A firm that rents out show robots for road races, school visits and shop openings needs a running bipedal humanoid robot. A new crew handles it every week. It runs on dry asphalt at 0 to 35 °C, falls now and then, and has to be back in service the same day. An operator steers it by radio and needs a view of the road from its head. It plays a character with a face and long hair.

Two people lift it into a van. Before a start it hangs from a gantry by two hooks, either of which must be able to carry it alone. The firm's motion files address 21 driven axes, and its chargers are for 48 V. Race organisers supply a bib of 184 x 168 mm, a timing tag of 92 x 24 x 8 mm and a tracker of 62 x 34 x 26 mm. All three go on the front of the body.

The maker is a small machine shop that also cuts gears. It has no gear grinder, and special tooling for the whole robot may cost $20,000 at most.

| Target | Value |
|---|---|
| Volume | 100 a year |
| Cost to make | at most $30,000 each |
| Mass with battery | at most 55 kg |
| Standing height with hair | at most 1,550 mm |
| Width, arms hanging | at most 650 mm |
| Running speed, level asphalt | 2.5 m/s |
| Running time on one charge | at least 30 min |
| Driven axes; supply | 21; 48 V |
| Load fixed to each hand | 1 kg, in any arm position |
| Stop button on the body | drives dead within 50 ms, radio stays on |
| Exchange of a damaged arm or leg | 60 min, one technician, hand tools |

# The design

**What a running step asks of the joints**

1. *Loads.* I size at the limit of 55 kg, or 540 N. A push-off on one foot takes about 2.5 times that, 1,350 N. With the pressure 80 mm ahead of the ankle, the ankle needs 1,350 x 0.08 = 108 N m. With the knee bent 45° and the hip straight above that point, the load passes 78 mm from the knee: 105 N m. At 2.5 m/s and a hip height of 0.67 m, the stance leg turns at 3.7 rad/s, or 214°/s. The swinging leg must be several times faster, so I ask for about 1,000°/s. For falls I assume 10 g on everything carried.

2. *The 21 axes.* One goes to the waist, six to each leg and four to each arm. Neck and wrists stay fixed. From hip to knee is 298 mm and from knee to ankle 342 mm, which gives a standing height of about 1.4 m with hair.

**Leg torque at a price the firm can pay**

3. *Large drive, nine per robot, for waist, hips and knees.* Bought joints at an assumed $2,000 each would eat $18,000 of the $30,000, so the shop builds them. A single planetary stage of 3.67:1 would need a motor peak of about 40 N m; a motor 104 mm across gives 17. Strain-wave gears start at about 30:1, which would leave a 2,850 rpm motor only 2,850 x 6 / 30 = 570°/s at the joint. I use two like planetary stages (36, 30 and 96 teeth) in one ring: 3.67² = 13.44. The driver limits the motor to 11.8 N m, so the joint gives 11.8 x 13.44 x 0.92 = 146 N m, rated at 145. Unloaded it reaches 1,260°/s. Without a gear grinder the flanks stay unground after hardening.

4. *Torque into the link.* Three 6 mm dowels on a 38 mm circle carry the peak without relying on screw friction: 145 / (3 x 0.019) = 2.5 kN each, 90 MPa in shear.

5. *Arm drive, eight per robot.* An arm of about 2.5 kg held straight out, with 1 kg at the hand, needs 2.5 x 9.81 x 0.25 + 9.81 x 0.53 = 11.3 N m. A 0.65 N m motor behind a bought 25:1 reducer gives 15 N m continuously. The reducer is hollow, so the arm wires run through the shoulder pitch and arm yaw drives instead of round them.

**Keeping weight out of the feet**

6. *Ankle.* Drives on the ankle axes would be the heaviest things at the end of a swinging leg. I put both in the shin, 222 and 134 mm above the ankle, and connect them to the heel by rods. Crank and heel lever are both 35 mm, so each rod closes a parallelogram. Turning together the drives pitch the foot; turning against each other they roll it. Each gives 60 N m peak, together 120. At 40° of pitch the lever shrinks to 26.8 mm and a rod carries 2.24 kN. Its 6 x 11 mm steel section buckles at π² x 210,000 x 198 / 222² = 8.3 kN.

7. *Knee.* A rod from a higher drive would free the knee of weight too. But over 135° it would stand 67.5° off square at each end, and its force would rise 2.6 times. The knee drive therefore sits on its axis.

8. *Two-sided joints.* Hip roll and knee are held by the drive's output on one side and a 30 x 42 x 7 bearing on the other. Held on one side only, the output bearing would take all the bending.

9. *Frames.* Castings would need patterns, and welded frames would warp out of line with their bearings. Leg and arm frames are machined from 7075. The shin should see about 145 MPa at push-off, an estimate still to be tested. Drive housings and torso plates are 6061.

**A body meant to survive being hired out**

10. *Torso.* A cage of 8 mm plates carries battery, power board and computer. The shoulder pitch drives reach 33 mm into the chest; hung wholly outside it, they would take the width from 570 to about 636 mm, almost all that is allowed.

11. *Battery.* A 48 V, 10 Ah pack slides in from behind onto its socket and is held by two screws. At an expected 15 A it lasts 40 min.

12. *Shells.* There are 32 different nylon pieces. Moulds at even $3,000 each would cost $96,000, so they are powder printed. Hands and armpit pads are soft foam and take knocks. Bib, tag, tracker, visor and hair are taped on and peel off.

13. *Stop and wiring.* Two switches in series feed the drives, so one welded switch cannot keep them live. Computer, radio and camera are fed ahead of them. Five fused branches run from drive to drive with plugs at each joint, so limbs come off without cutting a wire.

14. *Soles.* These are bought running-shoe soles, cemented over the whole foot plate; six M4 screws keep each from peeling.

**How it is made**

- Housings, covers, flanges and hubs: turned, then drilled; bearing and motor seats are bored true to each other.
- Suns and planets: hobbed, case-hardened, tumbled; only their round fits are ground. Ring gear: broached, then induction hardened.
- Leg frames: milled from block. Cage sides, arm and elbow brackets, arm cups and spars each serve both sides, which saves programs and spares.
- Cranks, rods, ankle cross and heel shaft: quenched and tempered steel, nickel plated.
- Bought: motors, bearings, small reducers, battery, computer, radio, camera, soles, hair, lifting eyes.

**Order of assembly**

1. Build and test the 21 drives on the bench.
2. Bolt the torso cage, with its electronics, to the pelvis through the waist drive.
3. Add the hip pitch drives, back shell and pelvis covers.
4. Add the hip brackets and roll drives, then each thigh with its knee, then each shin with its foot.
5. Fit head, front shells, battery and race items.
6. Fit the arms last. Zero all joints on the gantry.

For service, a leg leaves at the hip roll output and an arm at the shoulder roll output, six main screws each, after the covers, rear cheek and plugs there are freed.

**Check against the brief**

| Target | Verdict |
|---|---|
| 100 a year | To be tested: 2,100 drives a year is the shop's real load |
| $30,000; $20,000 tooling | Not costed; served by own large drives, printed shells and shared parts |
| 55 kg | Met on estimate: budget 44 kg, sum of the pieces about 49; to be weighed |
| 1,550 x 650 mm | Met: about 1,400 x 570 |
| 2.5 m/s | To be tested |
| 30 min | To be tested; 40 expected |
| 21 axes, 48 V | Met: 1 + 2 x 6 + 2 x 4 = 21; 48 V battery |
| 1 kg per hand | The drives hold it on estimate, 11.3 of 15 N m; strapping it to the foam hand is to be tested |
| Stop in 50 ms | To be tested; the switches should open in 0.4 ms |
| Limb in 60 min | To be tested |
| Gantry | Not yet met on one hook: each eye is rated 75 kg for a straight pull, but alone it is pulled aslant, where such eyes carry about a third less, some 50 kg. Larger eyes, rated aslant for 57 kg (55 and 1 in each hand), must replace them, through wider holes in the shells; their thread in the top plate is to be pull-tested at that slant |
| Bib, tag, tracker | Met: 184 x 168 mm on the belly; 92 x 24 x 8 and 62 x 34 x 26 on the chest |
| 0 to 35 °C | Not shown: drive heat at 35 °C and battery capacity at 0 °C are to be worked out |
| Back the same day after a fall | Not yet met: the arm bearings fail, see below; the mounts are still to be calculated at 10 g |
| Lift by two people | About 25 kg each; handholds aren't in the model yet |
| View from the head | To be tested: the camera is there, but the radio link must be shown to carry its picture |

Weak spots that remain:

- The ankle holds 1,350 N only up to 89 mm ahead of its axis. A flat-footed landing at 45° of knee bend would ask 156 N m of a 145 N m knee, so the gait must land on the forefoot or more softly. Whether the firm's motion files do so is still to be asked.
- The cranks share their ±40°: at 20° of roll only about 16° of pitch is left. There the heel bearings tilt some 2.5° past their rated 21°, so roll must be held to 17° or bearings of wider tilt fitted.
- There are no brakes; a stopped robot sinks down, and can topple onto whoever pressed the button. Each driver must therefore short its motor's windings when its supply drops, so that the joints give way slowly, but that does not keep it upright: off the gantry the crew must stop it by radio, from beyond its fall, and leave the button for when that fails. How slowly it sinks, and how far people must keep away, is to be tested on the gantry with slack ropes.
- The battery cannot feed all drives at rated torque, so the computer limits each branch.
- A sideways fall with full weight on one hand puts 540 x 0.277 = 150 N m on the elbow bearing. That is about 7 kN at its rollers against a 5.2 kN rating, and the arm yaw bearing has a longer lever still, so both drives need larger bearings (the ankle's is rated 10.6 kN) and, until then, belong in the spares box.
- Worn soles have to be prised off their cement.

The model that follows does not yet have the larger lifting eyes or the drivers that slow a stopped robot. Both hold up its release: the eyes before it first hangs over anyone's feet, the drivers before it first stands among people. The heel and arm bearings must be settled before release too.

design.py (build123d, millimetres) builds the pieces and their assembly, and ends with product, the parts list, where each made piece names the folder of its shop programs. Its other words: bodies: what moves as one, the first standing still; joins: how the copies of a body hold; joints: a tree, each at 0 in the pose drawn; loops: pins that close a linkage; couples: gears, screws, belts and cables; order: each copy with the way it comes from, and how far; show: about six seconds of the product at work; yearly: how many are made in a year; spec: the ratings, loads, sizes and flows of such a product; drives: what moves each axis; tools: tool points with their payload; balances: it walks, flies, swims or balances; harnesses: wires and cables with their ends, holds and runs, cut to length; tolerances: datums, sizes and fits that matter, by piece. Part 1 of 6:

FILE: design.py
"""Running humanoid with 21 driven axes. X points to its left, Y backward, Z up; limbs are drawn for the left side."""

import math
from functools import cache

from build123d import *


LEFT, RIGHT, BACK, FORE, UP, DOWN = (1, 0, 0), (-1, 0, 0), (0, 1, 0), (0, -1, 0), (0, 0, 1), (0, 0, -1)
SIDES = {"left": 1, "right": -1}

# Skeleton. Pelvis and torso have their origin midway between the hips, each other link on its own axis.
HIP_X, HIP_DROP, THIGH = 130, 30, 268
ANKLE, ANKLE_DROP = (-14, -342), 16
SHOULDER_X, SHOULDER_Y, SHOULDER_Z, UPPER_ARM, FOREARM = 240, -10, 365, 250, 195
HIP_HEIGHT, LEAN = 672.4, 4

# The stride, and each axis' range on the left side, in degrees from standing upright
POSE = {
    "waist": 10,
    "left hip pitch": -53, "left hip yaw": 15, "left knee": 43, "left ankle pitch": -17, "left ankle roll": -10,
    "right hip pitch": 8, "right hip roll": -2, "right knee": 38, "right ankle pitch": 7,
    "left shoulder pitch": 55, "left shoulder roll": -12, "left arm yaw": -4, "left elbow": -114,
    "right shoulder pitch": 10, "right shoulder roll": 4, "right elbow": -120}
RANGES = {
    "waist": (-90, 90), "hip pitch": (-120, 65), "hip roll": (-60, 15), "hip yaw": (-45, 45), "knee": (0, 135), "ankle pitch": (-40, 40), "ankle roll": (-20, 20),
    "shoulder pitch": (-170, 160), "shoulder roll": (-140, 22), "arm yaw": (-150, 150), "elbow": (-131, 15)}

# Pelvis
PELVIS_HALF, PELVIS_DEPTH, PELVIS_FOOT, WAIST_Z, WAIST_DRUM_D = 56, 68, -4, 98, 108
PELVIS_STEPS = ((38, 68), (52, 58), (76, 44))  # top and half depth of each step of its corner blocks
PELVIS_SCREWS, PELVIS_DOWEL, PELVIS_DOWEL_D = ((61.5, 29), (36, 64), (20, 68)), (50, 46), 6  # (y, z), and their mirror images
PELVIS_LUG_R, PELVIS_GRIP, PELVIS_BLOCK_HOLES = 6.5, 3.5, ((36, 42), (52, 42), (36, 48), (52, 48))
PELVIS_PLATE_T, PELVIS_PLATE_SCREWS, GLAND_AT = 4, ((50, 3), (50, 16)), (33, 24)
GUARD = ((68, -4), (68, -28, 10), (41, -68, 10))
GUARD_SCREW, GUARD_PORT = (40, 63.5), (26, -9)
IMU_AT, IMU_SIZE = (22, 18), (30, 24, 12)
PITCH_PLUG_ANGLE = 14

# Hip and thigh
ROLL_Y, YAW_Z, CHEEK_R, CHEEK_T = -38, -145, 26, 11
HIP_WEB = ((-49, -52), (-49, 16), (-24, 32, 10), (31, 32, 28), (31, -26, 10), (2, -52, 10))
HIP_WEB_T, HIP_LUGS, HIP_LUG_H = 19, ((10, 44), (188, 212)), 6
HIP_BLOCK, HIP_BLOCK_H, HIP_BLOCK_HOLE = ((-46, 16), (-38, 16), (-22, -2), (-22, -40), (-46, -52)), 3, (-56, 7)
HIP_GRIPS = ((8, (30, 90)), (4, (150,)))  # under the pitch screws at these angles; the roll drive leaves the lowest two no more
THIGH_PLATE_Z, THIGH_PLATE_T, THIGH_BACK = -90, 12, 48
CHEEK_POCKETS = (((-12, -36, 2.5), (0, -60, 2.5), (12, -36, 2.5)), ((-20, -36, 2.5), (-20, -66, 2.5), (-4, -66, 2.5)), ((20, -36, 2.5), (4, -66, 2.5), (20, -66, 2.5)))
REAR_CHEEK_Y, REAR_CHEEK_SCREWS = (32, 56), ((-20, -84), (0, -84), (20, -84))
REAR_CHEEK_LEG = ((46, -30), (32, -90, 4))
THIGH_CAP, THIGH_CAP_X, THIGH_CAP_SCREW, YAW_GRIP = (12, 52, 10), 45, 21, 5

# Knee
KNEE_X, KNEE_WEB_X, KNEE_CUP, KNEE_CUP_D, KNEE_HORN = 24, -20, (94, 121.5), 117, 28
YAW_FLANGE_D, YAW_FLANGE_T, YAW_FLANGE_SCREWS = 100, 8, ((38, -22), (44, 0), (38, 22))
KNEE_RELIEF = ((70, 121), (41, 93, 12), (20, 54), (20, 20), (70, 20))  # room for the calf at full bend
KNEE_WINGS, WING_FOOT, WING_ROOT = ((42, -34), (-31, -43)), 44, 4.5  # the web spreads into the cup: x at the top and y of the back, outside and inside
KNEE_RING_TOP = (-54.5, 16)  # where the ring meets the web, and the angle at which it leaves its circle
KNEE_POCKETS, KNEE_POCKET_DEPTH = (((-29, 88, 4.5), (-29, 54, 4.5), (-6, 62, 4.5), (10, 88, 4.5)), ((14, 88, 4.5), (-2, 62, 4.5), (19, 62, 4.5), (34, 88, 4.5))), 4
KNEE_NOTCH, KNEE_CUP_HOLES = (-12, 22, 10, 38), (180, 225, 270, 315, 0)
KNEE_CAP = ((-20, 59.2), (-43, 59.2), (-43, 46), (-56, 46, 3), (-56, 90, 9), (-20, 90))
KNEE_CAP_Y, KNEE_CAP_SCREWS = (-26, 26), ((-33, 65), (-33, 77))

# Shin and ankle
ANKLE_DRIVES, ANKLE_DRIVE_X, ANKLE_PLUG_ANGLE = ((-8, -120), (-12, -208)), 20.5, 35
SHIN_SIDE = (
    (-26, 26, 26), (-26, -72, 25), (-56, -100, 30), (-60, -212), (-38, -314), (-27, -357, 14), (4, -357, 14), (-5, -306, 20), (12, -258, 20), (30, -226, 30),
    (35, -104, 25), (26, -84, 20), (26, 26, 26))
SHIN_FRONT = (
    (33, 30), (44, 30), (44, -74), (34, -115), (24.5, -212), (24.5, -258), (18, -300), (18, -360), (11, -360), (11, -316, 5.5), (-11, -316, 5.5), (-11, -360),
    (-18, -360), (-18, -300), (-27.5, -258), (-27.5, -212), (-32, -115), (-32, -61), (33, -61))
SHIN_RECESS = ((-52, -76, 42), (-55, -215), (60, -215), (60, -104), (30, -76, 30))
SHIN_PAD_D, SHIN_STOPS, SHIN_STOP_D = 86, ((134, 166), (232, 288)), (54, 80)  # the round seats of the ankle drives, and the lower crank's stops
SHIN_FLOORS = (  # outer and inner, beside the seats
    ((-60, -140), (-60, -230), (60, -230), (60, -120), (0, -120), (0, -140)),
    ((-60, -120), (-60, -184), (0, -184), (0, -208), (60, -208), (60, -112), (0, -112), (0, -120)))
SHIN_RIB_POCKETS = (
    ((-51.5, -236, 3), (-47.5, -259, 3), (-20, -255, 3)), ((-46, -262, 3), (-43, -274, 3), (4, -267, 3), (9, -254, 3)),
    ((-42, -277, 3), (-40, -288, 3), (-2, -282, 3), (3, -270, 3)), ((-39, -291, 3), (-36, -302, 3), (-8, -300, 3), (-3, -285, 3)))
SHIN_BACK_POCKET = (-14, 14, -77, -65, -20)  # x0, x1, z0, z1 and the y of the floor; the root of the outer cheek stays solid
SHIN_NOTCH, SHIN_NOTCH_X = ((50, -128), (6, -165, 6), (50, -201)), 16
SHIN_BAY_D, SHIN_WIRE_HOLE = 79, (-41, -164)
INNER_CHEEK_T, INNER_CHEEK_SCREWS = 10, ((-19, -68.5), (19, -68.5))
SHIN_CAP = ((-1, -95, 4), (-15, -95, 4), (-15, -104, 4), (-51, -128, 6), (-51, -156, 14), (-34, -169, 14), (-15, -166, 6), (-1, -136, 20))
SHIN_CAP_SKIRT, SKIRT_X = ((-50.5, -146, 4), (-50.5, -176, 8), (-31, -176, 6), (-28, -146, 4)), -33  # over the way to the lower drive
SHIN_CAP_SPOUT, SPOUT_W = ((-35, -82), (-51, -82), (-51, -96, 20), (-42, -122), (-35, -122)), 12
SHIN_CAP_X, SHIN_CAP_WALL, SHIN_CAP_EDGE = -44, 1.5, 3.5
SHIN_CAP_EAR_T, SHIN_CAP_SCREWS = 4.5, ((-32, -39, -89), (-32, 23, -89), (-32, -52, -112), (-24.5, 2, -162))
CALF_CAP, CALF_CAP_X, CALF_CAP_SCREW = ((-51, -151, 4), (-51, -201, 4), (-41, -209, 4), (-1, -181, 4), (-28, -156, 4)), 37, (3, -167)
PAD_GAPS = ((-33, -24, -170, -163), (-36, -23, -165, -150))  # where the walls of shin cap and calf cap step over a drive's seat
CRANK_R, CRANK_T, ROD_X, ROD_W, ROD_EYE_D = 35, 7, 42.5, 11, 24
ROD_BEARING, ROD_BALL_D, ROD_T = (8, 19, 11), 16, 6  # GEG8 spherical plain bearing, ISO 12240-1
ROD_SPACER = (8.1, 11, 1)
HEEL_NECK_D, HEEL_NECK_H = 11, 1  # at each end of the heel shaft: room for the bearing's outer ring at full roll
FORK_HALF, CROSS_HALF, CROSS_LENGTH, ANKLE_PIN_D, ROLL_PIN_LENGTH = 18, 9.9, 21, 10, 65
ANKLE_BUSH, BUSH_FLANGE = (10, 12, 9), (18, 1)  # flanged bush, ISO 3547

# Foot, about the ankle's roll axis
FOOT_PLATE_Z, FOOT_PLATE_T, HEEL_SHAFT_D = -30, 4, 14
FOOT_PLATE = ((22, -130, 18), (35, -84, 60), (25, -10, 100), (26, 82, 24))
FOOT_SCREWS, FOOT_POST, FOOT_POST_D, FOOT_POST_H = ((20, -102), (14, 66)), (23, -59), 9, 13
FOOT_RIB_H, FOOT_RIBS = 7, ((-22, -17, -92), (-4, 4, -122), (17, 22, -92))  # x0, x1 and the y of the tip
SOLE_PLAN = (  # round the rim: x, y, how far the wall bulges beyond it, and how far its ridges rise
    (0, 89, 4, 0), (23, 81, 7, 2), (33, 56, 10, 3), (33, 28, 7, -2), (34, 2, -1, 4), (37, -28, 2, 2), (40, -56, 6, -1), (42, -84, 6, 2), (34, -118, 5, 6), (14, -138, 5, 9),
    (-14, -139, 5, 9), (-34, -120, 5, 6), (-41, -86, 6, 2), (-38, -56, 5, -1), (-33, -28, -2, 2), (-31, 2, -3, 4), (-32, 28, 6, -2), (-32, 56, 9, 3), (-23, 81, 7, 2))
SOLE_ROWS = (  # height, share of the bulge, ridge or furrow, share of the rise
    (-68, 0.9, -3, 0), (-61, 1, 0, 0.5), (-55, 1, 1, 1), (-49, 0.85, -1.5, 1), (-43, 0.7, 1.2, 1), (-37, 0.35, 0.3, 0.7), (-31, 0.1, 0.3, 0.4), (-24, 0, 0, 0.2), (-15, 0, -1.5, 0))
SOLE_ROCKER = ((104, -59), (72, -65, 80), (24, -63, 20), (2, -55, 30), (-26, -60, 40), (-80, -57, 140), (-152, -37))
SOLE_RIM = ((104, -19), (50, -22, 100), (0, -27, 200), (-90, -26, 150), (-152, -17))
SOLE_SEAM = (-30.6, 1, 0.8)  # height, width and depth of the stitched groove round its rim
SOLE_PANELS, SOLE_PANEL_DEPTH = (
    ((74, -38, 2), (72, -54, 2), (57, -54, 2), (44, -37, 2)), ((38, -37, 2), (52, -55, 2), (21, -56, 2), (14, -37, 2)), ((10, -38, 2), (16, -54, 2), (-18, -49, 2), (-9, -39, 2))), 2.5
SOLE_TREAD = ((-118, -44), (-90, -51), (-72, -54), (-46, -56.5), (40, -61), (60, -61.5))

# Torso cage
CAGE_X, CAGE_T, CAGE_Y, CAGE_TOP, DECKS = 65, 8, (-58, 50), 428, (156, 254)
CAGE_SCREWS_Y, TOP_SCREWS_Y, SHELL_SCREWS_Z, FLANK_SCREWS = (-46, 38), (-36, 26), (140, 290), ((-6, 153), (-6, 222))
DECK_SCREWS_Y, BATTERY_SCREW_Z = (-52, 44), 221
CAGE_WINDOWS = ((-40, 32, 112, 142), (-46, 38, 172, 214), (-46, 38, 229, 247))
SHOULDER_MOUNT_X, SHOULDER_TUBE_SCREWS, SHOULDER_TUBE_D, COLLAR_D, COLLAR_X = 190, (95, 4, 45), 85, 92, 170
BATTERY_SIZE, BATTERY_FRONT, BATTERY_Z = (122, 142, 84), -56, 168
TRAY_WALL, TRAY_SINK = 7.5, 2.4
SOCKET_SIZE, SOCKET_PITCH, SOCKET_SCREW_X = (21, 10), 11, 15.5  # XT90
POWER_BOARD_SIZE, POWER_BOARD_SCREW, POWER_BOARD_Y, STANDOFF_H = (120, 100), (54, 34), -4, 8
FAN_SIZE, FAN_PITCH, FAN_AT = (40, 10), 32, (-4, 288)
COMPUTER_SIZE, COMPUTER_SCREW, COMPUTER_DROP = (100, 76, 34), (56, 22), 14
STOP_AT, BACK_PAD_Y = (36, 330), 92
RESISTOR_SIZE, RESISTOR_AT, RESISTOR_SCREWS = (29, 50, 16), (34.5, 302), ((-10.7, -19.85), (10.7, 19.85))
LEAD_ARM_X, LEAD_ARM_SCREWS = 38, ((51, -9), (51, 9))  # about the shoulder's axis

# Torso shells. Rows: z, half width, front, back, fullness (2 is an ellipse)
WALL, SEAM, TAPE = 2, 0.3, 0.05
TORSO = (
    (87, 94, -88, 76, 4), (120, 110, -93, 81, 4), (190, 126, -96, 85, 3.6), (250, 146, -97, 89, 3.5), (305, 161, -95, 89, 3.4), (365, 168, -91, 86, 3.4),
    (405, 166, -81, 78, 3.2), (430, 153, -70, 68, 3), (448, 127, -59, 57, 2.6), (462, 75, -49, 45, 2.2))
CHEST = ((292, 160, -102, 60, 5), (330, 164, -102, 60, 5), (370, 165, -98, 60, 4.6), (405, 163, -88, 55, 4), (430, 149, -74, 50, 3.4), (448, 119, -60, 40, 2.7), (459, 70, -48, 30, 2.2))
CHEST_PLATE = ((0, 310), (84, 310, 10), (96, 300, 10), (146, 300, 18), (150, 400, 40), (140, 470))
CHEST_LIP, CHEST_SEAM_Z = 1.5, 336  # the chest parts from the belly this far from the foot of its raised plate, and at this height on to the shoulder's collar
RIB_LINE = ((50, 318), (94, 270, 150), (136, 242, 60), (200, 236), (200, 380), (50, 380))
RIB_HOLLOW = ((226, 141, -97, 91, 2.45), (270, 153, -96, 92, 2.4), (305, 163, -96, 92, 2.55), (345, 170, -96, 92, 3.2), (390, 176, -96, 92, 3.8))  # the flank sinks to this above the line
BASE_LINE = ((72, 91), (108, 136, 14), (200, 136), (200, 60))
FLANK_Y, FLANK_TOP = (-58, 24), 233
CHEST_SCREW, CHEST_PORT, EYE_X, EYE_POST_H = (131, 417), (-32, 349), 90, 34
ARMPIT_PAD = ((-24, 318, 3), (-30, 290, 8), (-20, 280, 3), (-30, 252, 3), (24, 244, 3), (26, 274, 3), (16, 282, 3), (18, 318, 3))
ARMPIT_PAD_X, ARMPIT_PAD_T = 140, 9
BIB = (-92, 92, 128, 296)
TAG_AT, TAG_SIZE, TRACKER_AT, TRACKER_SIZE = (-88, 378), (92, 24, 8), (116, 370), (62, 34, 26)
TAG_SLOT, TRACKER_LID, TRACKER_WINDOW = (4, 10, 2), 9, (-14, 14, -8, 8)  # the strap slots' inset, length and width
RADIO, RADIO_SINK = (-122, -40, 310, 389, 78), (-122, -48, 305, 368, 48)  # x0, x1, z0, z1, depth
RADIO_JACKS, RADIO_JACK, SINK_SCREW_INSET = ((-116, 123), (-116, 138), (-116, 153)), (6.35, 0.7, 5), 3.5  # SMA: thread, pitch and height
RADIO_PORTS, RADIO_PORT_H = ((-104, -88, 118, 136), (-104, -88, 142, 160), (-82, -68, 118, 160)), 11  # capped sockets on its top
RADIO_BRACKETS, BRACKET_Y, BRACKET_SIZE, BRACKET_BAR, BRACKET_GRIP = (-117, -57), 137, (66, 20, 9), 5, 14  # length, height and width
RADIO_SCREWS, RADIO_PLUG = ((-50, 320), (-50, 380), (-90, 350)), (-52, 345)
TAG_SEAT = Plane((TAG_AT[0], -96, TAG_AT[1]), z_dir=(-0.1, -1, 0.2), x_dir=(1, -0.08, 0.1))
TRACKER_SEAT = Plane((TRACKER_AT[0], -96, TRACKER_AT[1]), z_dir=(0.15, -1, 0.2), x_dir=(1, 0.15, 0))
FLANK_VENTS, BACK_VENTS = range(-48, 20, 7), range(366, 400, 8)

# Head, under the wig
NECK_D, NECK_TOP, HEAD_SCREW_Z = 48, 528, 516
HEAD = (  # its cowl reaches down round the neck to the shoulders
    (463, 64, -52, 44, 2.3), (479, 58, -55, 41, 2.3), (496, 57, -68, 42, 2.3), (512, 60, -82, 47, 2.3), (545, 68, -94, 58, 2.2), (585, 73, -100, 64, 2.2), (624, 60, -95, 43, 2.1),
    (645, 39, -77, 15, 2), (656, 13, -50, -17, 2))
VISOR, VISOR_RIM, VISOR_RIM_T, VISOR_LEDGE = ((48, 514, 36), (57, 576, 50), (38, 612, 20)), 10, 6, 5
FACE_APEX, FACE_Y = (60, 566), -70  # the edges of visor and rim lean toward this point; their outline holds at FACE_Y
CAMERA_SIZE, CAMERA_AT = (70, 24, 22), (-56, 556)
LENS_SLOT, HOOD_FLARE, HOOD_WALL = (66, 18), 30, 1.5  # the visor's opening at the camera's face
WIG_CAP = ((575, 84, -114, 76, 2.2), (605, 81, -114, 68, 2.2), (635, 67, -105, 46, 2.1), (658, 45, -85, 18, 2), (671, 14, -50, -18, 2))
LOCK_D = 13
LOCKS = (  # bearing, height of the tip, flare, sweep in degrees, lift off the cap
    (270, 446, -10, -16, 4), (278, 470, -20, -6, 1), (286, 476, -22, 2, 6), (294, 480, -24, 6, 2), (302, 456, 2, 6, 8), (310, 466, -10, 10, 3), (318, 468, 16, 4, 9),
    (327, 480, -10, 12, 2), (337, 480, -6, 2, 7), (347, 510, 0, 18, 2), (358, 480, 10, 26, 8), (9, 470, 14, 24, 2), (20, 456, 36, 18, 8), (31, 452, 30, 16, 3),
    (43, 450, 30, 12, 7), (55, 440, 28, 10, 2), (67, 440, 40, 6, 7), (78, 424, 32, 2, 2), (89, 440, 42, 0, 7), (100, 424, 36, -2, 2), (111, 440, 46, -4, 7),
    (122, 430, 50, -4, 2), (133, 500, 66, -2, 10), (142, 404, 80, -4, 3), (151, 474, 56, -10, 7), (160, 428, 62, -12, 2), (169, 452, 46, -18, 7), (178, 468, 30, -22, 2),
    (187, 474, 30, -28, 8), (195, 470, 8, -34, 2), (203, 480, 22, -46, 8), (210, 512, 6, -40, 2), (217, 512, 10, -42, 8), (223, 474, -10, -30, 2), (229, 466, -6, -28, 8),
    (235, 444, 14, -24, 3), (241, 476, -14, -42, 7), (247, 540, 2, -36, 2), (252, 560, 0, -28, 7), (258, 444, -6, -17, 3), (264, 458, -16, -12, 6), (275, 462, -20, -12, 9))

# Arm
SHOULDER_ROLL_Y, DRUM_D, DRUM_HALF, DRUM_SCREWS = -23, 84, 27, ((18, 31), (18, -31))
ARM_YAW_Z, ARM_CUP_D, ARM_LID_D, ARM_LID_Z, ARM_LID_SCREWS, ARM_CHEEK_R = -109, 70, 80, -52, (73, 4, 45), 20
COLLAR_CHAMFER, ARMPIT_X, ARMPIT_Z = 13, 28, -61  # room for the arm to roll inward
UPPER_ARM_SHELL = (
    (-134, 35, -35, 35, 2), (-112, 38.5, -38.5, 38.5, 2), (-60, 43.5, -45, 45, 2.3), (-28, 45, -46, 46, 3), (0, 45, -46, 46, 3.5), (18, 41, -44, 44, 3.5), (32, 31, -39, 39, 3.5),
    (40, 18, -33, 33, 3.5), (43, 7, -29, 29, 3.5))
UPPER_ARM_SCREWS, ARM_HUB_D = ((36, -37), (28, -123), (-28, -123)), 33
ELBOW_X, ELBOW_NECK_D, ELBOW_NECK_H, SPINE_X, SPINE_HALF, SLEEVE_SCREWS = -25, 38, 25, (-27, -17.5), 11.5, ((0, 62), (0, 92))
ELBOW_SLEEVE = ((22, 30, -22, 22, 4), (45, 30, -22, 22, 4), (65, 31, -24, 24, 3.4), (88, 32.5, -30, 30, 2.5), (115, 34, -34, 34, 2))
SLEEVE_FACET = ((21.5, 10), (21.5, 82), (37, 114), (50, 114), (50, 10))  # the flat that the forearm folds against
ELBOW_PLATE, ELBOW_PLATE_X, ELBOW_PLATE_SCREWS = (-14, 14, 38, 72), (27.4, 30.4), ((10.6, 41.4), (10.6, 68.6))
ELBOW_SADDLE, SADDLE_TOP, ELBOW_RIM_D = ((19, 20), (19, 35, 5), (SPINE_HALF, 44, 8)), 50, 70
TIE_POST, TIE_HOLE_D = (6, 52, 59), 3.5  # width, lower and upper face
SLEEVE_DIMPLES, SLEEVE_DIMPLE_Z = (68, 6, 0), 111
FOREARM_SHELL = (
    (-186, 23, -23, 23, 2), (-120, 30.5, -27, 30, 2.3), (-65, 39.5, -30, 36, 3.8), (-30, 41.5, -33, 39, 5), (0, 41.5, -35, 38, 5), (20, 40, -28, 31, 5), (31, 38, -14, 17, 5))
ELBOW_BOSS_D, ELBOW_GAP, ELBOW_HALF, ELBOW_CAP_D = 68, 31, 43, 48
ELBOW_NOTCH = ((16, -18), (-14, -44), (-14, -58), (-60, -58), (-60, 60), (39, 60), (27, 14))
ELBOW_SCOOP = ((-50, -6), (-21, -38, 14), (-38, -84), (-50, -84))  # the cheeks dip in front of the elbow
FOREARM_KEEL = ((-100, 36, -31, 33, 2.8), (-65, 43.5, -33, 38, 3.9), (-30, 45.5, -36, 43.5, 5), (0, 42.6, -36, 45, 5.5), (24, 41, -30, 43, 6), (48, 39, -24, 38, 6))
FOREARM_CREASE = ((12, 24), (36, 44, 3), (60, 20), (60, -80), (32, -78, 10), (16, -41, 4), (31, -25, 8), (29, -8))  # the keel stands out below it, and ends in the elbow's point
SPAR_X, SPAR_T, TANG_T, SPAR_HALF, SPAR_END, SPAR_GRIP = -38.5, 12, 8, 8, -222, 6
SPAR = (
    (SPAR_X, 23), (SPAR_X, -52, 10), (-SPAR_T / 2, -88, 14), (-SPAR_T / 2, -175), (-TANG_T / 2, -183, 20), (-TANG_T / 2, SPAR_END), (TANG_T / 2, SPAR_END), (TANG_T / 2, -183, 20),
    (SPAR_T / 2, -175), (SPAR_T / 2, -78, 14), (-30, -43, 16), (-30, 23))
SPAR_PLAN = ((22, 22, 20), (18, -46, 30), (11, -76, 30), (SPAR_HALF, -180, 30), (SPAR_HALF, -250))
FOREARM_SCREWS, HAND_SCREWS, HAND_SCREW_X = ((0, -112), (0, -168)), ((0, -203), (0, -215)), -8
HAND_CORE = ((-FOREARM, 13, 16, 9), (-270, 7, 14, 6))  # z, half thickness, half width and corner of the hard core in the soft hand
PALM = ((-288, 9, -29, 29, 3), (-275, 14, -34, 33, 3), (-245, 18, -34, 32, 2.6), (-215, 19, -25, 25, 2.2), (-195, 21, -22, 22, 2))
FINGERS = ((-24, 1, 18), (-7.5, 1.06, 18), (9, 1, 17.5), (24, 0.84, 16))  # y, length, diameter
FINGER_CURL = ((2, 12), (1, -10), (-12, -38), (-35, -52), (-58, -52))  # (x, z) from the knuckle
KNUCKLE_Z, THUMB = -277, ((-2, -8, -214), (-14, -22, -236), (-30, -29, -258), (-46, -28, -284))

# Ways of the leads
LEG_LEAD_D, ARM_LEAD_D, LEAD_SLOT = 6.4, 3.4, 4.6  # a leg's sleeved lead, an arm's, and the slot into which a leg's snaps
GROMMET, SHELL_GROMMET_W, CLIP_REACH, THIGH_CLIP = (LEG_LEAD_D, 11, 7), 24, 10, (10, -68)
KNEE_INLET, KNEE_OUTLET, SHIN_INLET = (-34, 78), (-49, 0), (-46, -8)
FLANK_LEAD = ((116, 76, 240), (1, -0.64, -0.48), (0, 0.6, -0.8))  # the outlet's place, its long axis, and the way of the lead
WAIST_LEAD = ((-36, 82, 106), LEFT, (0, 1, -0.7))
PELVIS_CLIP, FAN_LEAD = (-30, 14), (-38, 304)

# Screws: ISO metric coarse pitch, ISO 273 clearance hole, ISO 4762 head and key, counterbore
PITCH = {2: 0.4, 3: 0.5, 4: 0.7, 5: 0.8, 6: 1, 8: 1.25}
CLEAR = {2: 2.4, 3: 3.4, 4: 4.5, 5: 5.5, 6: 6.6, 8: 9}
HEAD_D = {2: 3.8, 3: 5.5, 4: 7, 5: 8.5, 6: 10, 8: 13}
KEY = {2: 1.5, 3: 2.5, 4: 3, 5: 4, 6: 5, 8: 6}
SINK = {2: 5, 3: 6.5, 4: 8, 5: 9.5, 6: 11, 8: 15}
BUTTON_D = {3: 5.7, 4: 7.6, 5: 9.5, 8: 14}  # ISO 7380-1
TAPPING_HEAD = {2.2: (4.2, 1.8), 2.9: (5.5, 2.4)}  # ISO 7049
TAPPING_PILOT, FINE_TAPPING_PILOT = 2.3, 1.8
LEAD_IN = 0.5
SLIP, WIDE_SLIP = 0.04, 0.08  # play of pilots and bonded seats, and of pilots near 100 across, on the diameter
PRESS, DOWEL_PRESS, CUP_PRESS, RING_PRESS = 0.03, 0.02, 0.04, 0.01  # interference of pins, dowels, thin bushes and bearing rings, on the diameter
NIP, SPIGOT_GAP = 0.05, 0.2  # a clamped bearing ring stands so far out of its pocket, or off its spigot
SHIM_T = 0.2  # under an output bearing of full width; each shim is picked to its measured ring and pocket, for a nip of 0.03 to 0.06
KEY_PIN_D, KEY_DEPTH = 3, 1  # radial pins in the housings, which stand so deep in the keyways of stators and reducers

# Large joint module. Z is its axis, z = 0 its mounting face, +X the side of its plugs.
LARGE_D, LARGE_RIB_D, LARGE_GROOVE_D = 118, 116, 113
LARGE_PILOT_D, LARGE_NOSE, LARGE_OUT, LARGE_BANDS, LARGE_END, LARGE_BACK = 82, 6.5, 9, (-13, -36), -47, -55
LARGE_GROOVES, LARGE_GROOVE_W = (-16, -20.5, -25, -29.5, -34), 2
LARGE_MOUNT = (108, 6, 30)  # bolt circle: diameter, count, first angle
LARGE_OUTPUT = (38, 6, 30)
LARGE_COVER_CIRCLE, LARGE_COVER_ANGLES = 111, (42, 74, 106, 138)  # and their mirror images
REAR_DOWELS, REAR_DOWEL_D, REAR_DOWEL_DEPTH = (112, 2, 90), 3, 6
SPANNER_HOLE, BAND_HOLES, BAND_HOLE_Z = (4, 2.5), range(0, 360, 60), -8
LARGE_FLANGE_D, LARGE_BOSS_D, LARGE_BOSS_H = 64, 14, 4
# Three hardened dowels clock the carrier to the flange and carry the peak torque into the link, 2.5 kN each
LARGE_DOWEL, LARGE_DOWELS, LARGE_DOWEL_Z, LARGE_DOWEL_DEPTH = (6, 20), (38, 3, 0), -4.5, 7
LARGE_PLATE = 8  # thickness of the link plates that carry it
LARGE_BEARING, LARGE_BEARING_Z = (60, 76, 8), -6  # slim crossed roller bearing
LARGE_SEAL, LARGE_SHIM = (LARGE_FLANGE_D, 72, 4), (72, 75.9, SHIM_T)
LARGE_STATOR, LARGE_ROTOR, LARGE_STACK_Z, LARGE_WINDING = (85, 104, 24), (77, 83.8, 24), -38.5, 4
LARGE_BOARD_D, LARGE_BOARD_Z, BOARD_T = 105.6, -44, 1.6
BOARD_BED = 0.2  # between a driver's rim and its cover, filled with heat-conducting silicone
LARGE_PIN_R, LARGE_PHASES, LARGE_SENSE = 47, (160, 180, 200), (222, 226)  # phase and thermistor pins
FET_AT, FET_SIZE, SHUNT_AT, SHUNT_SIZE = (-35, 3.3), (6.6, 5.4, 1.2), (-27, 2.7), (6.8, 3.6, 0.8)  # x, and y from the row of their phase pin
HEAT_BOSS, HEAT_PAD, HEAT_GAP = (-22.5, 22.5), (-41, -23, 22.4), 1.6  # x and half width of the covers' boss and of its pad over the bridge
LARGE_SOCKETS = ((35, -11, 0), (35, 11, 0), (0, 25, 270), (2, -31, 0))  # mouths on the board and the way they face
LARGE_NOTCH, LARGE_NOTCH_R, LARGE_NOTCH_Z = 46, 47, -53.3
RIM_NOTCHES, RIM_NOTCH_DEPTH = ((-8, 8, 54.5, 65), (-8, 8, -65, -54.5)), 3  # in the knee cover
GEAR_MODULE, SUN_TEETH, PLANET_TEETH, RING_TEETH, BACKLASH = 0.7, 36, 30, 96, 0.05  # two like stages in one ring
STAGE_RATIO = 1 + RING_TEETH / SUN_TEETH
PLANETS = (GEAR_MODULE * (SUN_TEETH + PLANET_TEETH), 3, 60)
PLANET_CAGE, INPUT_NEEDLES = (10, 13, 10), (10, 13, 6)  # needle cage K10x13x10, and 24 loose needles
PLANET_PIN_D, PIN_HEAD, END_PLAY = 9, (14.5, 1.1), 0.2
CARRIER_SCREW_R, CARRIER_SCREW_ANGLES, RING_SCREWS = 24.5, (18, 102, 138), (90, 12, 15)
CARRIER_Z, FLANGE_Z, RING_FLANGE_D, RING_D, RING_END, GEAR_COVER_D = -7.5, -1, 98, 75, -34.5, 70
INPUT_CARRIER_Z, INPUT_CARRIER_T, INPUT_ARM_R, INPUT_HEX = -23.5, 4, 7.5, 20
PILOT_BEARING, IDLER_BEARING, IDLER_BEARING_Z, SUN_BEARING, SUN_BEARING_Z = (5, 11, 5), (8, 16, 5), -15.2, (17, 26, 5), -35.3  # 685, 688 and 6803
HUB_RIM, HUB_FACE, HUB_BACK, HUB_END, HUB_HEX = -31, -36.5, -40.5, -41.5, 14
# A rotor's encoder ring has the motor's pole count, so its field dies away within millimetres; its sensor lies under the outer edge
ROTOR_MAGNET, LARGE_OUTPUT_MAGNET = (40, 48, 2), (6, 2)
ENCODER_ROD_D, ROD_HOLE_D, ENCODER_ROD_Z, LARGE_KEY_Z = 2, 2.05, -42.4, -38
FORK_BEARING = (30, 42, 7)
HIP_COVER_BACK, HIP_INLET_Z = -69, -60

# Small joint module, in the same frame
SMALL_D, SMALL_PILOT_D, SMALL_NOSE, SMALL_OUT, SMALL_END, SMALL_BACK = 64, 50, 3, 5, -49, -55
SMALL_WAIST_D, SMALL_WAIST = 58, (-11.5, -38)
SMALL_MOUNT, SMALL_OUTPUT = (58, 6, 30), (28, 6, 30)
SMALL_COVER_CIRCLE, SMALL_COVER_ANGLES = 60, (60, 140)  # and their mirror images
RETAINER_Z, RETAINER_SCREWS = -2.45, (58, 3, 15)
SMALL_FLANGE_D, SMALL_BOSS_D, SMALL_BOSS_H, SMALL_PLATE = 40, 12, 2, 4
SMALL_DOWEL_D, SMALL_DOWEL_AT = 3, (-14, 0)
SMALL_BEARING, SMALL_BEARING_Z, SMALL_SHIM = (35, 51, 8), -9.5, (47, 50.9, SHIM_T)  # sealed crossed roller bearing
REDUCER_D, REDUCER_PITCH_D, REDUCER_FACE, REDUCER_TOP, REDUCER_END = 52, 46, -3.5, -11, -23
SMALL_STAGES = ((5, -18.5, 3), (5, -11.5, 6))  # ratio, top and width of the teeth, from the input on
REDUCER_KEY_Z, SMALL_KEY_Z = -16.5, -41
SMALL_STATOR, SMALL_ROTOR, SMALL_STACK_Z, SMALL_WINDING = (40, 54, 16), (32, 39, 16), -42, 2.5
SMALL_SUN_BEARING, SMALL_SUN_BEARINGS = (12, 18, 4), (-27, -36)  # 6701
SMALL_ROTOR_MAGNET, SMALL_OUTPUT_MAGNET = (32, 38, 2), (14, 2.5)
CABLE_TUBE, LINER_BORE, LINER_MOUTH_D = (7, 8, 48), 6, 10
SMALL_BOARD_D, SMALL_BOARD_HOLE, SMALL_BOARD_Z = 55.6, 11, -46.5
SMALL_PIN_R, SMALL_PHASES, SMALL_SENSE = 23.5, (65, 90, 115), (232, 238)
SMALL_SOCKETS, SMALL_NOTCH, SMALL_COVER_HOLE = ((19, 0, 0), (-13.5, 0, 0)), 15, 28
LARGE_PHASE_PIN_D, PHASE_PIN_D, SENSE_PIN_D = 2, 1.5, 0.6
SMALL_HUB_BORE = 11  # H7, against the shoulder of the sun's ground seat: 2 kN to press, and 3.5 N m held when loosest and hot

# Ankle module: the small module's motor in the same frame, behind a larger reducer and bearing. Its mounting face lies at ANKLE_FACE.
ANKLE_FACE, ANKLE_MOUNT, ANKLE_FLANGE_D = 3, (72, 12, 0), 45
ANKLE_D, ANKLE_RIM_END, ANKLE_WALL_D = 78, -9.5, 71
ANKLE_RETAINER_Z, ANKLE_RETAINER_SCREWS = -0.45, (72, 3, 15)
ANKLE_BEARING, ANKLE_SHIM = (40, 65, 10), (59, 64.9, SHIM_T)  # sealed crossed roller bearing: static safety 3 at a push-off, 2.3 at the peak torque
ANKLE_PITCH_D, ANKLE_REDUCER_FACE, ANKLE_REDUCER_TOP = 59, -2, -9
ANKLE_STAGES = ((8, -18.5, 3), (4.5, -11, 6.5))  # flank pressure 1130 and 1260 MPa at the peak torque
ANKLE_DOWEL, ANKLE_DOWELS, ANKLE_DOWEL_Z = (4, 20), (28, 3, 60), -6
ANKLE_PHASES, ANKLE_SENSE = (155, 180, 205), (277, 283)
ANKLE_SOCKETS, ANKLE_NOTCH = ((19, -10.5, 0), (19, 10.5, 0)), 43


# ---------------------------------------------------------------- sketching aids

def level(z):
    return Plane.XY.offset(z)


def under(z):
    """The plane at height z, looking down."""
    return Plane((0, 0, z), (1, 0, 0), (0, 0, -1))


def side(x):
    """The plane across X; sketches on it are (y, z)."""
    return Plane.YZ.offset(x)


def front(y):
    """The plane across Y, looking forward; sketches on it are (x, z)."""
    return Plane.XZ.offset(-y)


def behind(plane, z):
    """The plane z along a module's axis, looking backward."""
    return Plane(plane.offset(z).origin, plane.x_dir, -plane.z_dir)


def spot(at, way):
    """The face at a point, looking the given way."""
    return Plane(at, z_dir=way)


def polar(r, angle):
    return r * math.cos(math.radians(angle)), r * math.sin(math.radians(angle))


def circle_of(d, count, first):
    return [polar(d / 2, first + 360 * k / count) for k in range(count)]


def paired(r, angles):
    """Points on a circle, at the angles and their mirror images."""
    return [polar(r, way * angle) for way in (1, -1) for angle in angles]


def radial(r, angle, z):
    """The face at a point of a drum about Z, looking outward."""
    return spot((*polar(r, angle), z), (*polar(1, angle), 0))


def both(points):
    """The points and their mirror images along the first axis."""
    return [*points, *((-p[0], *p[1:]) for p in reversed(points))]


def grid(u, v):
    return both([(u, -v), (u, v)])


def outline(corners, bevel=False):
    """A sketch through corners (u, v) or (u, v, size); size is a radius, or with bevel a chamfer."""
    points, ends = [Vector(*c[:2]) for c in corners], []
    with BuildSketch(mode=Mode.PRIVATE) as sketch:
        with BuildLine():
            for k, (corner, point) in enumerate(zip(corners, points)):
                size = corner[2] if len(corner) > 2 else 0
                back, on = (points[k - 1] - point).normalized(), (points[(k + 1) % len(points)] - point).normalized()
                half = math.radians(back.get_angle(on)) / 2
                reach = size if bevel else size / math.tan(half)
                ends.append((point + back * reach, point + on * reach))
                if size and bevel:
                    Line(*ends[-1])
                elif size:
                    ThreePointArc(ends[-1][0], point + (back + on).normalized() * (size / math.sin(half) - size), ends[-1][1])
            for (_, start), (end, _) in zip(ends, ends[1:] + ends[:1]):
                if (end - start).length > 1e-6:
                    Line(start, end)
        make_face()
    face = sketch.sketch.face()
    return Sketch([face if face.normal_at().Z > 0 else -face])


def lathe(profile):
    """The half section of a turned piece, from corners (diameter, z) or (diameter, z, chamfer)."""
    return Plane.XZ * outline([(p[0] / 2, *p[1:]) for p in profile], bevel=True)


def sleeve(bore, d, length, z=0, edge=0):
    return [(bore, z), (d, z, edge), (d, z + length, edge), (bore, z + length)]


def window(u0, u1, v0, v1, radius=0):
    return outline([(u0, v0, radius), (u1, v0, radius), (u1, v1, radius), (u0, v1, radius)])


def disc(d, *points):
    with BuildSketch(mode=Mode.PRIVATE) as sketch:
        with Locations(*points or [(0, 0)]):
            Circle(d / 2)
    return sketch.sketch


def holes(plane, points, *steps):
    """Sinks stepped holes (diameter, depth) into the part being built, from the plane inward."""
    for d, depth in steps:
        extrude(plane * disc(d, *points), -depth, mode=Mode.SUBTRACT)


def tapped(plane, points, d, depth):
    """Blind threads, drilled three pitches deeper."""
    holes(plane, points, (d, depth), (d - PITCH[d], depth + 3 * PITCH[d]))


def counterbored(seat, points, d, grip, sink):
    """Holes for cap screws whose heads bear on the plane seat."""
    holes(seat.offset(sink), points, (SINK[d], sink), (CLEAR[d], sink + grip))


def seat_bore(plane, d, depth):
    """A fitting bore with its lead-in."""
    revolve(plane * lathe([(0, 0), (d + 2 * LEAD_IN, 0), (d, -LEAD_IN), (d, -depth), (0, -depth)]), Axis(plane.origin, plane.z_dir), mode=Mode.SUBTRACT)


def turned(profile):
    with BuildPart() as piece:
        revolve(lathe(profile), Axis.Z)
    return piece.part


def gear_flank(teeth, backlash, addendum=1, dedendum=1.25):
    """(radius, degrees from the tooth's middle) along a 20 degree involute, from root to tip."""
    pitch, pressure = GEAR_MODULE * teeth / 2, math.radians(20)
    base, root, tip = pitch * math.cos(pressure), pitch - GEAR_MODULE * dedendum, pitch + GEAR_MODULE * addendum
    half = (GEAR_MODULE * math.pi / 2 - backlash) / (2 * pitch) + math.tan(pressure) - pressure
    low = max(base, root)
    radii = [root] * (root < base) + [low + (tip - low) * k / 3 for k in range(4)]
    rolls = [math.acos(min(base / r, 1)) for r in radii]
    return [(r, math.degrees(half - math.tan(roll) + roll)) for r, roll in zip(radii, rolls)]


def gear_points(teeth, flank):
    tooth = [(r, -a) for r, a in flank] + flank[::-1]
    return [polar(r, a + 360 * k / teeth) for k in range(teeth) for r, a in tooth]


def gear(teeth):
    with BuildSketch(mode=Mode.PRIVATE) as sketch:
        Polygon(*gear_points(teeth, gear_flank(teeth, BACKLASH)), align=None)
    return sketch.sketch


def hexagon(across_flats):
    with BuildSketch(mode=Mode.PRIVATE) as sketch:
        RegularPolygon(across_flats / 2, 6, major_radius=False)
    return sketch.sketch


def trim_to(section, z0, z1):
    """Cuts the part being built down to a section, between two heights."""
    extrude(level(z0) * (disc(LARGE_D) - section), z1 - z0, mode=Mode.SUBTRACT)


def keyway(d, way, z0, z1):
    """A groove for a key pin, along the +X or -X side of a drum."""
    half, floor = KEY_PIN_D / 2 + SLIP / 2, d / 2 - KEY_DEPTH - 0.2
    extrude(level(z0) * window(way * floor, way * d, -half, half), z1 - z0, mode=Mode.SUBTRACT)


# ---------------------------------------------------------------- standard parts

def make_cap_screw(d, length):
    with BuildPart() as screw:
        revolve(lathe([(0, -length), (d, -length, 0.12 * d), (d, 0), (HEAD_D[d], 0), (HEAD_D[d], d, 0.1 * d), (0, d)]), Axis.Z)
        with BuildSketch(level(d)):
            RegularPolygon(KEY[d] / 2, 6, major_radius=False)
        extrude(amount=-0.55 * d, mode=Mode.SUBTRACT)
    return screw.part


def make_button_screw(d, length):
    with BuildPart() as screw:
        revolve(lathe([(0, -length), (d, -length, 0.12 * d), (d, 0), (BUTTON_D[d], 0), (BUTTON_D[d], 0.1 * d), (1.5 * d, 0.37 * d), (0.9 * d, 0.55 * d), (0, 0.55 * d)]), Axis.Z)
        with BuildSketch(level(0.55 * d)):
            RegularPolygon(0.32 * d, 6, major_radius=False)
        extrude(amount=-0.35 * d, mode=Mode.SUBTRACT)
    return screw.part


def make_countersunk_screw(d, length):
    with BuildPart() as screw:
        revolve(lathe([(0, -length), (d, -length, 0.1 * d), (d, -0.62 * d), (2.24 * d, 0), (0, 0)]), Axis.Z)
        extrude(hexagon(0.65 * d), -0.4 * d, mode=Mode.SUBTRACT)
    return screw.part


def make_tapping_screw(d, length):
    head, tall = TAPPING_HEAD[d]
    with BuildPart() as screw:
        revolve(lathe([(0, -length), (0.2 * d, -length), (d, 0.8 * d - length), (d, 0), (head, 0), (head, tall, d / 3), (0, tall)]), Axis.Z)
        with BuildSketch(level(tall)):
            Rectangle(d, d / 4)
            Rectangle(d / 4, d)
        extrude(amount=-tall / 2, mode=Mode.SUBTRACT)
    return screw.part


def make_dowel(d, length):
    return turned(sleeve(0, d, length, edge=0.1 * d))


def make_inner_ring(bore, d, width):
    return turned(sleeve(bore, bore + 0.32 * (d - bore), width))


def make_outer_ring(bore, d, width):
    return turned(sleeve(bore + 0.32 * (d - bore) + 0.1, d, width, edge=0.3))


def make_ring(bore, d, width):
    return turned(sleeve(bore, d, width))


# ---------------------------------------------------------------- frameless motors

def stator(size, slots):
    with BuildPart() as stack:
        revolve(lathe(sleeve(*size)), Axis.Z)
        with BuildSketch():
            with PolarLocations(size[0] / 2, slots):
                Rectangle(2, 1.2)
        extrude(amount=size[2], mode=Mode.SUBTRACT)
        keyway(size[1], -1, 0, size[2])
    return stack.part


def windings(size, tall, pin_r, phases, sense, pin_length, phase_pin_d=PHASE_PIN_D):
    """The potted end windings, with the phase and thermistor pins that are soldered into the driver."""
    bore, d, stack = size
    with BuildPart() as coils:
        for z in (-tall, stack):
            revolve(lathe(sleeve(bore + 2.4, d - 4, tall, z, 0.6)), Axis.Z)
        for angles, pin_d in ((phases, phase_pin_d), (sense, SENSE_PIN_D)):
            extrude(disc(pin_d, *[polar(pin_r, a) for a in angles]), -pin_length)
    return coils.part


def rotor(size, poles):
    with BuildPart() as ring:
        revolve(lathe(sleeve(*size)), Axis.Z)
        with BuildSketch():
            with PolarLocations(size[1] / 2, poles):
                Rectangle(3, 0.5)
        extrude(amount=size[2], mode=Mode.SUBTRACT)
    return ring.part

def driver(d, hole, pin_r, phases, sense, pegs=(), phase_pin_d=PHASE_PIN_D):
    """A bare driver board. It lies face down in its module, so its pin holes are mirrored."""
    with BuildPart() as board:
        revolve(lathe(sleeve(hole, d, BOARD_T)), Axis.Z)
        for angles, pin_d in ((phases, phase_pin_d), (sense, SENSE_PIN_D)):
            holes(level(BOARD_T), [polar(pin_r, -a) for a in angles], (pin_d + 0.2, BOARD_T))
        if pegs:
            holes(level(BOARD_T), pegs, (1.7, BOARD_T))
    return board.part


# ---------------------------------------------------------------- large joint module

LARGE_BEARING_TOP = LARGE_BEARING_Z + LARGE_BEARING[2]
LARGE_STACK_TOP = LARGE_STACK_Z + LARGE_STATOR[2]
LARGE_LEDGE_D, LARGE_SEAT_D, LARGE_DOWEL_HOLE = LARGE_BOARD_D + 0.4, LARGE_BEARING[1] + SLIP / 2, LARGE_DOWEL[0] + SLIP / 2
LARGE_BOARD_TOP, COVER_BORE, COVER_FLOOR_T = LARGE_BOARD_Z - BOARD_T, LARGE_BOARD_D - 4.6, 2.5
HEAT_BOSS_Z, PHASE_PINS = LARGE_BOARD_TOP - HEAT_GAP, [polar(LARGE_PIN_R, angle) for angle in LARGE_PHASES]
LARGE_COVER_SCREWS, CARRIER_SCREWS = paired(LARGE_COVER_CIRCLE / 2, LARGE_COVER_ANGLES), paired(CARRIER_SCREW_R, CARRIER_SCREW_ANGLES)
RING_FLANGE_Z = LARGE_BEARING_Z - 3.5
SUN_TIP_D, PLANET_TIP_D = GEAR_MODULE * (SUN_TEETH + 2), GEAR_MODULE * (PLANET_TEETH + 2)
RING_FLANK = gear_flank(RING_TEETH, -BACKLASH, addendum=1.25, dedendum=0.85)
PLANET_Z, INPUT_PLANET_Z = CARRIER_Z - END_PLAY - PLANET_CAGE[2], INPUT_CARRIER_Z - END_PLAY - INPUT_NEEDLES[2]
LARGE_KEY = radial(LARGE_STATOR[1] / 2 - KEY_DEPTH, 180, LARGE_KEY_Z)
BAND_SPOTS = [radial(LARGE_D / 2, angle, BAND_HOLE_Z) for angle in BAND_HOLES]


def grooves(places):
    """The cooling grooves of a drum, for a profile that runs backward."""
    return [p for z in places for p in ((LARGE_RIB_D, z), (LARGE_GROOVE_D, z), (LARGE_GROOVE_D, z - LARGE_GROOVE_W), (LARGE_RIB_D, z - LARGE_GROOVE_W))]


def large_cover_profile(back, journal_bore=None):
    """A rear cover as turned, down to its boss. Its spigot closes over the driver's rim; with journal_bore it carries a fork bearing."""
    spigot, rim, floor, inside = LARGE_LEDGE_D - WIDE_SLIP, LARGE_BOARD_TOP - BOARD_BED, HEAT_BOSS_Z, COVER_BORE
    dish = [(inside, floor), (inside, rim), (spigot, rim, 0.3), (spigot, LARGE_END), (LARGE_D, LARGE_END, 0.3), (LARGE_D, back, LEAD_IN)]
    if journal_bore is None:
        return [*dish, (0, back), (0, floor)]
    bore, _, width = FORK_BEARING
    return [*dish, (bore + 3, back), (bore + 3, back - 1), (bore + RING_PRESS, back - 1), (bore + RING_PRESS, back - 1 - width, LEAD_IN), (journal_bore, back - 1 - width), (journal_bore, floor)]


LARGE_HOUSING = [
    (LARGE_SEAL[1], LARGE_NOSE, LEAD_IN), (LARGE_PILOT_D - SLIP, LARGE_NOSE, LEAD_IN), (LARGE_PILOT_D - SLIP, 0), (LARGE_D, 0, LEAD_IN),
    (LARGE_D, LARGE_BANDS[0]), (LARGE_RIB_D, LARGE_BANDS[0]), *grooves(LARGE_GROOVES)[:-1], (LARGE_D, LARGE_BANDS[1]), (LARGE_D, LARGE_END, 0.3),
    (LARGE_LEDGE_D, LARGE_END), (LARGE_LEDGE_D, LARGE_BOARD_Z), (LARGE_STATOR[1] + SLIP, LARGE_BOARD_Z, 0.3), (LARGE_STATOR[1] + SLIP, LARGE_STACK_TOP),
    (LARGE_STATOR[1] - 2.5, LARGE_STACK_TOP), (LARGE_STATOR[1] - 2.5, RING_FLANGE_Z), (RING_FLANGE_D, RING_FLANGE_Z, LEAD_IN), (RING_FLANGE_D, LARGE_BEARING_Z + NIP),
    (LARGE_SEAT_D, LARGE_BEARING_Z + NIP, LEAD_IN), (LARGE_SEAT_D, LARGE_BEARING_TOP + SHIM_T), (LARGE_SEAL[1], LARGE_BEARING_TOP + SHIM_T)]
LARGE_FLANGE = [
    (0, FLANGE_Z), (LARGE_BEARING[0], FLANGE_Z, LEAD_IN), (LARGE_BEARING[0], LARGE_BEARING_TOP), (LARGE_FLANGE_D, LARGE_BEARING_TOP),
    (LARGE_FLANGE_D, LARGE_OUT, 1), (LARGE_BOSS_D - SLIP, LARGE_OUT), (LARGE_BOSS_D - SLIP, LARGE_OUT + LARGE_BOSS_H, LEAD_IN), (0, LARGE_OUT + LARGE_BOSS_H)]
CARRIER_TOP = FLANGE_Z - SPIGOT_GAP  # short of the flange, so that its screws clamp the bearing's inner ring
PILOT_FLOOR = CARRIER_Z + PILOT_BEARING[2] + SPIGOT_GAP  # clear of the bonded pilot bearing, as the gear cover places the shaft
CARRIER = [
    (PILOT_BEARING[1], CARRIER_Z, 0.3), (LARGE_BEARING[0] + 4, CARRIER_Z, 0.3), (LARGE_BEARING[0] + 4, LARGE_BEARING_Z), (LARGE_BEARING[0], LARGE_BEARING_Z),
    (LARGE_BEARING[0], CARRIER_TOP, LEAD_IN), (PILOT_BEARING[1] - 2, CARRIER_TOP), (PILOT_BEARING[1] - 2, PILOT_FLOOR), (PILOT_BEARING[1], PILOT_FLOOR)]
RING_BLANK_BORE = round(2 * RING_FLANK[0][0] - 0.6)
SUN_COLLAR, GEAR_COVER_TOP, RING_SKIRT_D = SUN_BEARING_Z + SUN_BEARING[2], RING_END + 3, GEAR_COVER_D + 3
RING_GEAR = [  # its face is relieved, so that it clamps the bearing's outer ring and clears rollers and inner ring
    (RING_BLANK_BORE, CARRIER_Z), (LARGE_SEAL[1], CARRIER_Z), (LARGE_SEAL[1], LARGE_BEARING_Z), (RING_FLANGE_D - WIDE_SLIP, LARGE_BEARING_Z, LEAD_IN),
    (RING_FLANGE_D - WIDE_SLIP, RING_FLANGE_Z), (RING_D, RING_FLANGE_Z, 0.8), (RING_D, SUN_COLLAR), (RING_SKIRT_D, SUN_COLLAR), (RING_SKIRT_D, RING_END),
    (GEAR_COVER_D, RING_END, 0.3), (GEAR_COVER_D, GEAR_COVER_TOP), (RING_BLANK_BORE, GEAR_COVER_TOP)]
GEAR_COVER = [
    (SUN_BEARING[1] - RING_PRESS, SUN_COLLAR, 0.3), (SUN_BEARING[1] + 4, SUN_COLLAR), (SUN_BEARING[1] + 4, GEAR_COVER_TOP), (GEAR_COVER_D + 2 * PRESS, GEAR_COVER_TOP, 0.3),
    (GEAR_COVER_D + 2 * PRESS, RING_END), (SUN_BEARING[1] + 6, RING_END), (SUN_BEARING[1] + 6, HUB_FACE + 0.4, 0.3),
    (SUN_BEARING[1] - 2.5, HUB_FACE + 0.4), (SUN_BEARING[1] - 2.5, SUN_BEARING_Z), (SUN_BEARING[1] - RING_PRESS, SUN_BEARING_Z)]
PILOT_JOURNAL, IDLER_JOURNAL, SUN_JOURNAL = PILOT_BEARING[0] + RING_PRESS / 2, IDLER_BEARING[0] + RING_PRESS / 2, SUN_BEARING[0] + RING_PRESS
SUN_BORE, SUN_HOLLOW_D, SUN_FACE = ENCODER_ROD_D + 0.5, 11, (INPUT_PLANET_Z, INPUT_PLANET_Z + INPUT_NEEDLES[2])
IDLER_TOP, IDLER_SEAT, INPUT_CARRIER_TOP = IDLER_BEARING_Z + IDLER_BEARING[2], IDLER_BEARING[1] - RING_PRESS, INPUT_CARRIER_Z + INPUT_CARRIER_T
SUN_SHAFT = [
    (SUN_BORE, CARRIER_Z + PILOT_BEARING[2]), (PILOT_JOURNAL, CARRIER_Z + PILOT_BEARING[2], 0.3), (PILOT_JOURNAL, CARRIER_Z), (6.8, CARRIER_Z), (6.8, IDLER_TOP),
    (IDLER_JOURNAL, IDLER_TOP, 0.3), (IDLER_JOURNAL, IDLER_BEARING_Z), (10, IDLER_BEARING_Z), (10, IDLER_BEARING_Z - 1), (15, IDLER_BEARING_Z - 3.5), (15, SUN_FACE[1], LEAD_IN),
    (SUN_TIP_D, SUN_FACE[1]), (SUN_TIP_D, SUN_FACE[0]), (SUN_BEARING[0] + 2.5, SUN_FACE[0]), (SUN_BEARING[0] + 2.5, SUN_COLLAR), (SUN_JOURNAL, SUN_COLLAR), (SUN_JOURNAL, HUB_END),
    (SUN_HOLLOW_D, HUB_END), (SUN_HOLLOW_D, INPUT_CARRIER_TOP - 1), (SUN_BORE, INPUT_CARRIER_TOP - 1)]
OUTPUT_SUN_TOP = PLANET_Z + PLANET_CAGE[2] - END_PLAY
OUTPUT_SUN = [
    (IDLER_BEARING[1] - 2, OUTPUT_SUN_TOP), (SUN_TIP_D, OUTPUT_SUN_TOP, LEAD_IN), (SUN_TIP_D, INPUT_CARRIER_TOP), (INPUT_HEX + 3.2, INPUT_CARRIER_TOP), (INPUT_HEX + 3.2, INPUT_CARRIER_Z),
    (IDLER_SEAT, INPUT_CARRIER_Z, 0.3), (IDLER_SEAT, IDLER_TOP), (IDLER_BEARING[1] - 2, IDLER_TOP)]


def planet_pin(needles, shoulder, end):
    (race, _, width), (head_d, head_h) = needles, PIN_HEAD
    neck = shoulder - width - 2 * END_PLAY
    return [(0, neck - head_h), (head_d, neck - head_h, 0.3), (head_d, neck), (race, neck), (race, shoulder), (PLANET_PIN_D + PRESS, shoulder), (PLANET_PIN_D + PRESS, end, LEAD_IN), (0, end)]


PLANET_PIN, INPUT_PIN = planet_pin(PLANET_CAGE, CARRIER_Z, FLANGE_Z + 6), planet_pin(INPUT_NEEDLES, INPUT_CARRIER_Z, INPUT_CARRIER_TOP)
LARGE_HUB = [
    (HUB_HEX - 0.5, HUB_END), (ROTOR_MAGNET[0] - SLIP, HUB_END, 0.3), (ROTOR_MAGNET[0] - SLIP, HUB_BACK), (LARGE_ROTOR[0] + 3, HUB_BACK, 0.3), (LARGE_ROTOR[0] + 3, LARGE_STACK_Z),
    (LARGE_ROTOR[0] - SLIP, LARGE_STACK_Z), (LARGE_ROTOR[0] - SLIP, HUB_RIM, LEAD_IN), (RING_SKIRT_D + 1, HUB_RIM), (RING_SKIRT_D + 1, HUB_FACE), (HUB_HEX - 0.5, HUB_FACE)]
LARGE_COVER = large_cover_profile(LARGE_BACK)
KNEE_COVER = large_cover_profile(LARGE_BACK, 22)
HIP_COVER = large_cover_profile(HIP_COVER_BACK, 22)
COVER_SEAT, CARRIER_SEAT = LARGE_BACK + 4, CARRIER_Z + 4


def make_large_housing():
    with BuildPart() as housing:
        revolve(lathe(LARGE_HOUSING), Axis.Z)
        tapped(level(0), circle_of(*LARGE_MOUNT), 4, 9)
        counterbored(level(-3.2), circle_of(*RING_SCREWS), 3, 4, 3.2)
        tapped(under(LARGE_END), LARGE_COVER_SCREWS, 4, 8)
        holes(under(LARGE_END), circle_of(*REAR_DOWELS), (REAR_DOWEL_D, REAR_DOWEL_DEPTH))
        extrude(LARGE_KEY * disc(KEY_PIN_D), 10, mode=Mode.SUBTRACT)
        for face in BAND_SPOTS:
            holes(face, [], SPANNER_HOLE)
    return housing.part


def make_large_flange():
    with BuildPart() as flange:
        revolve(lathe(LARGE_FLANGE), Axis.Z)
        for points, d in ((circle_of(*LARGE_OUTPUT), 5), (circle_of(*PLANETS), PLANET_PIN_D), (circle_of(*LARGE_DOWELS), LARGE_DOWEL[0] - DOWEL_PRESS)):
            holes(level(LARGE_OUT), points, (d, LARGE_OUT - FLANGE_Z))
        holes(under(FLANGE_Z), CARRIER_SCREWS, (4, LARGE_OUT - FLANGE_Z))
        holes(under(FLANGE_Z), [], (ROD_HOLE_D, LARGE_OUT + LARGE_BOSS_H - FLANGE_Z))
    return flange.part
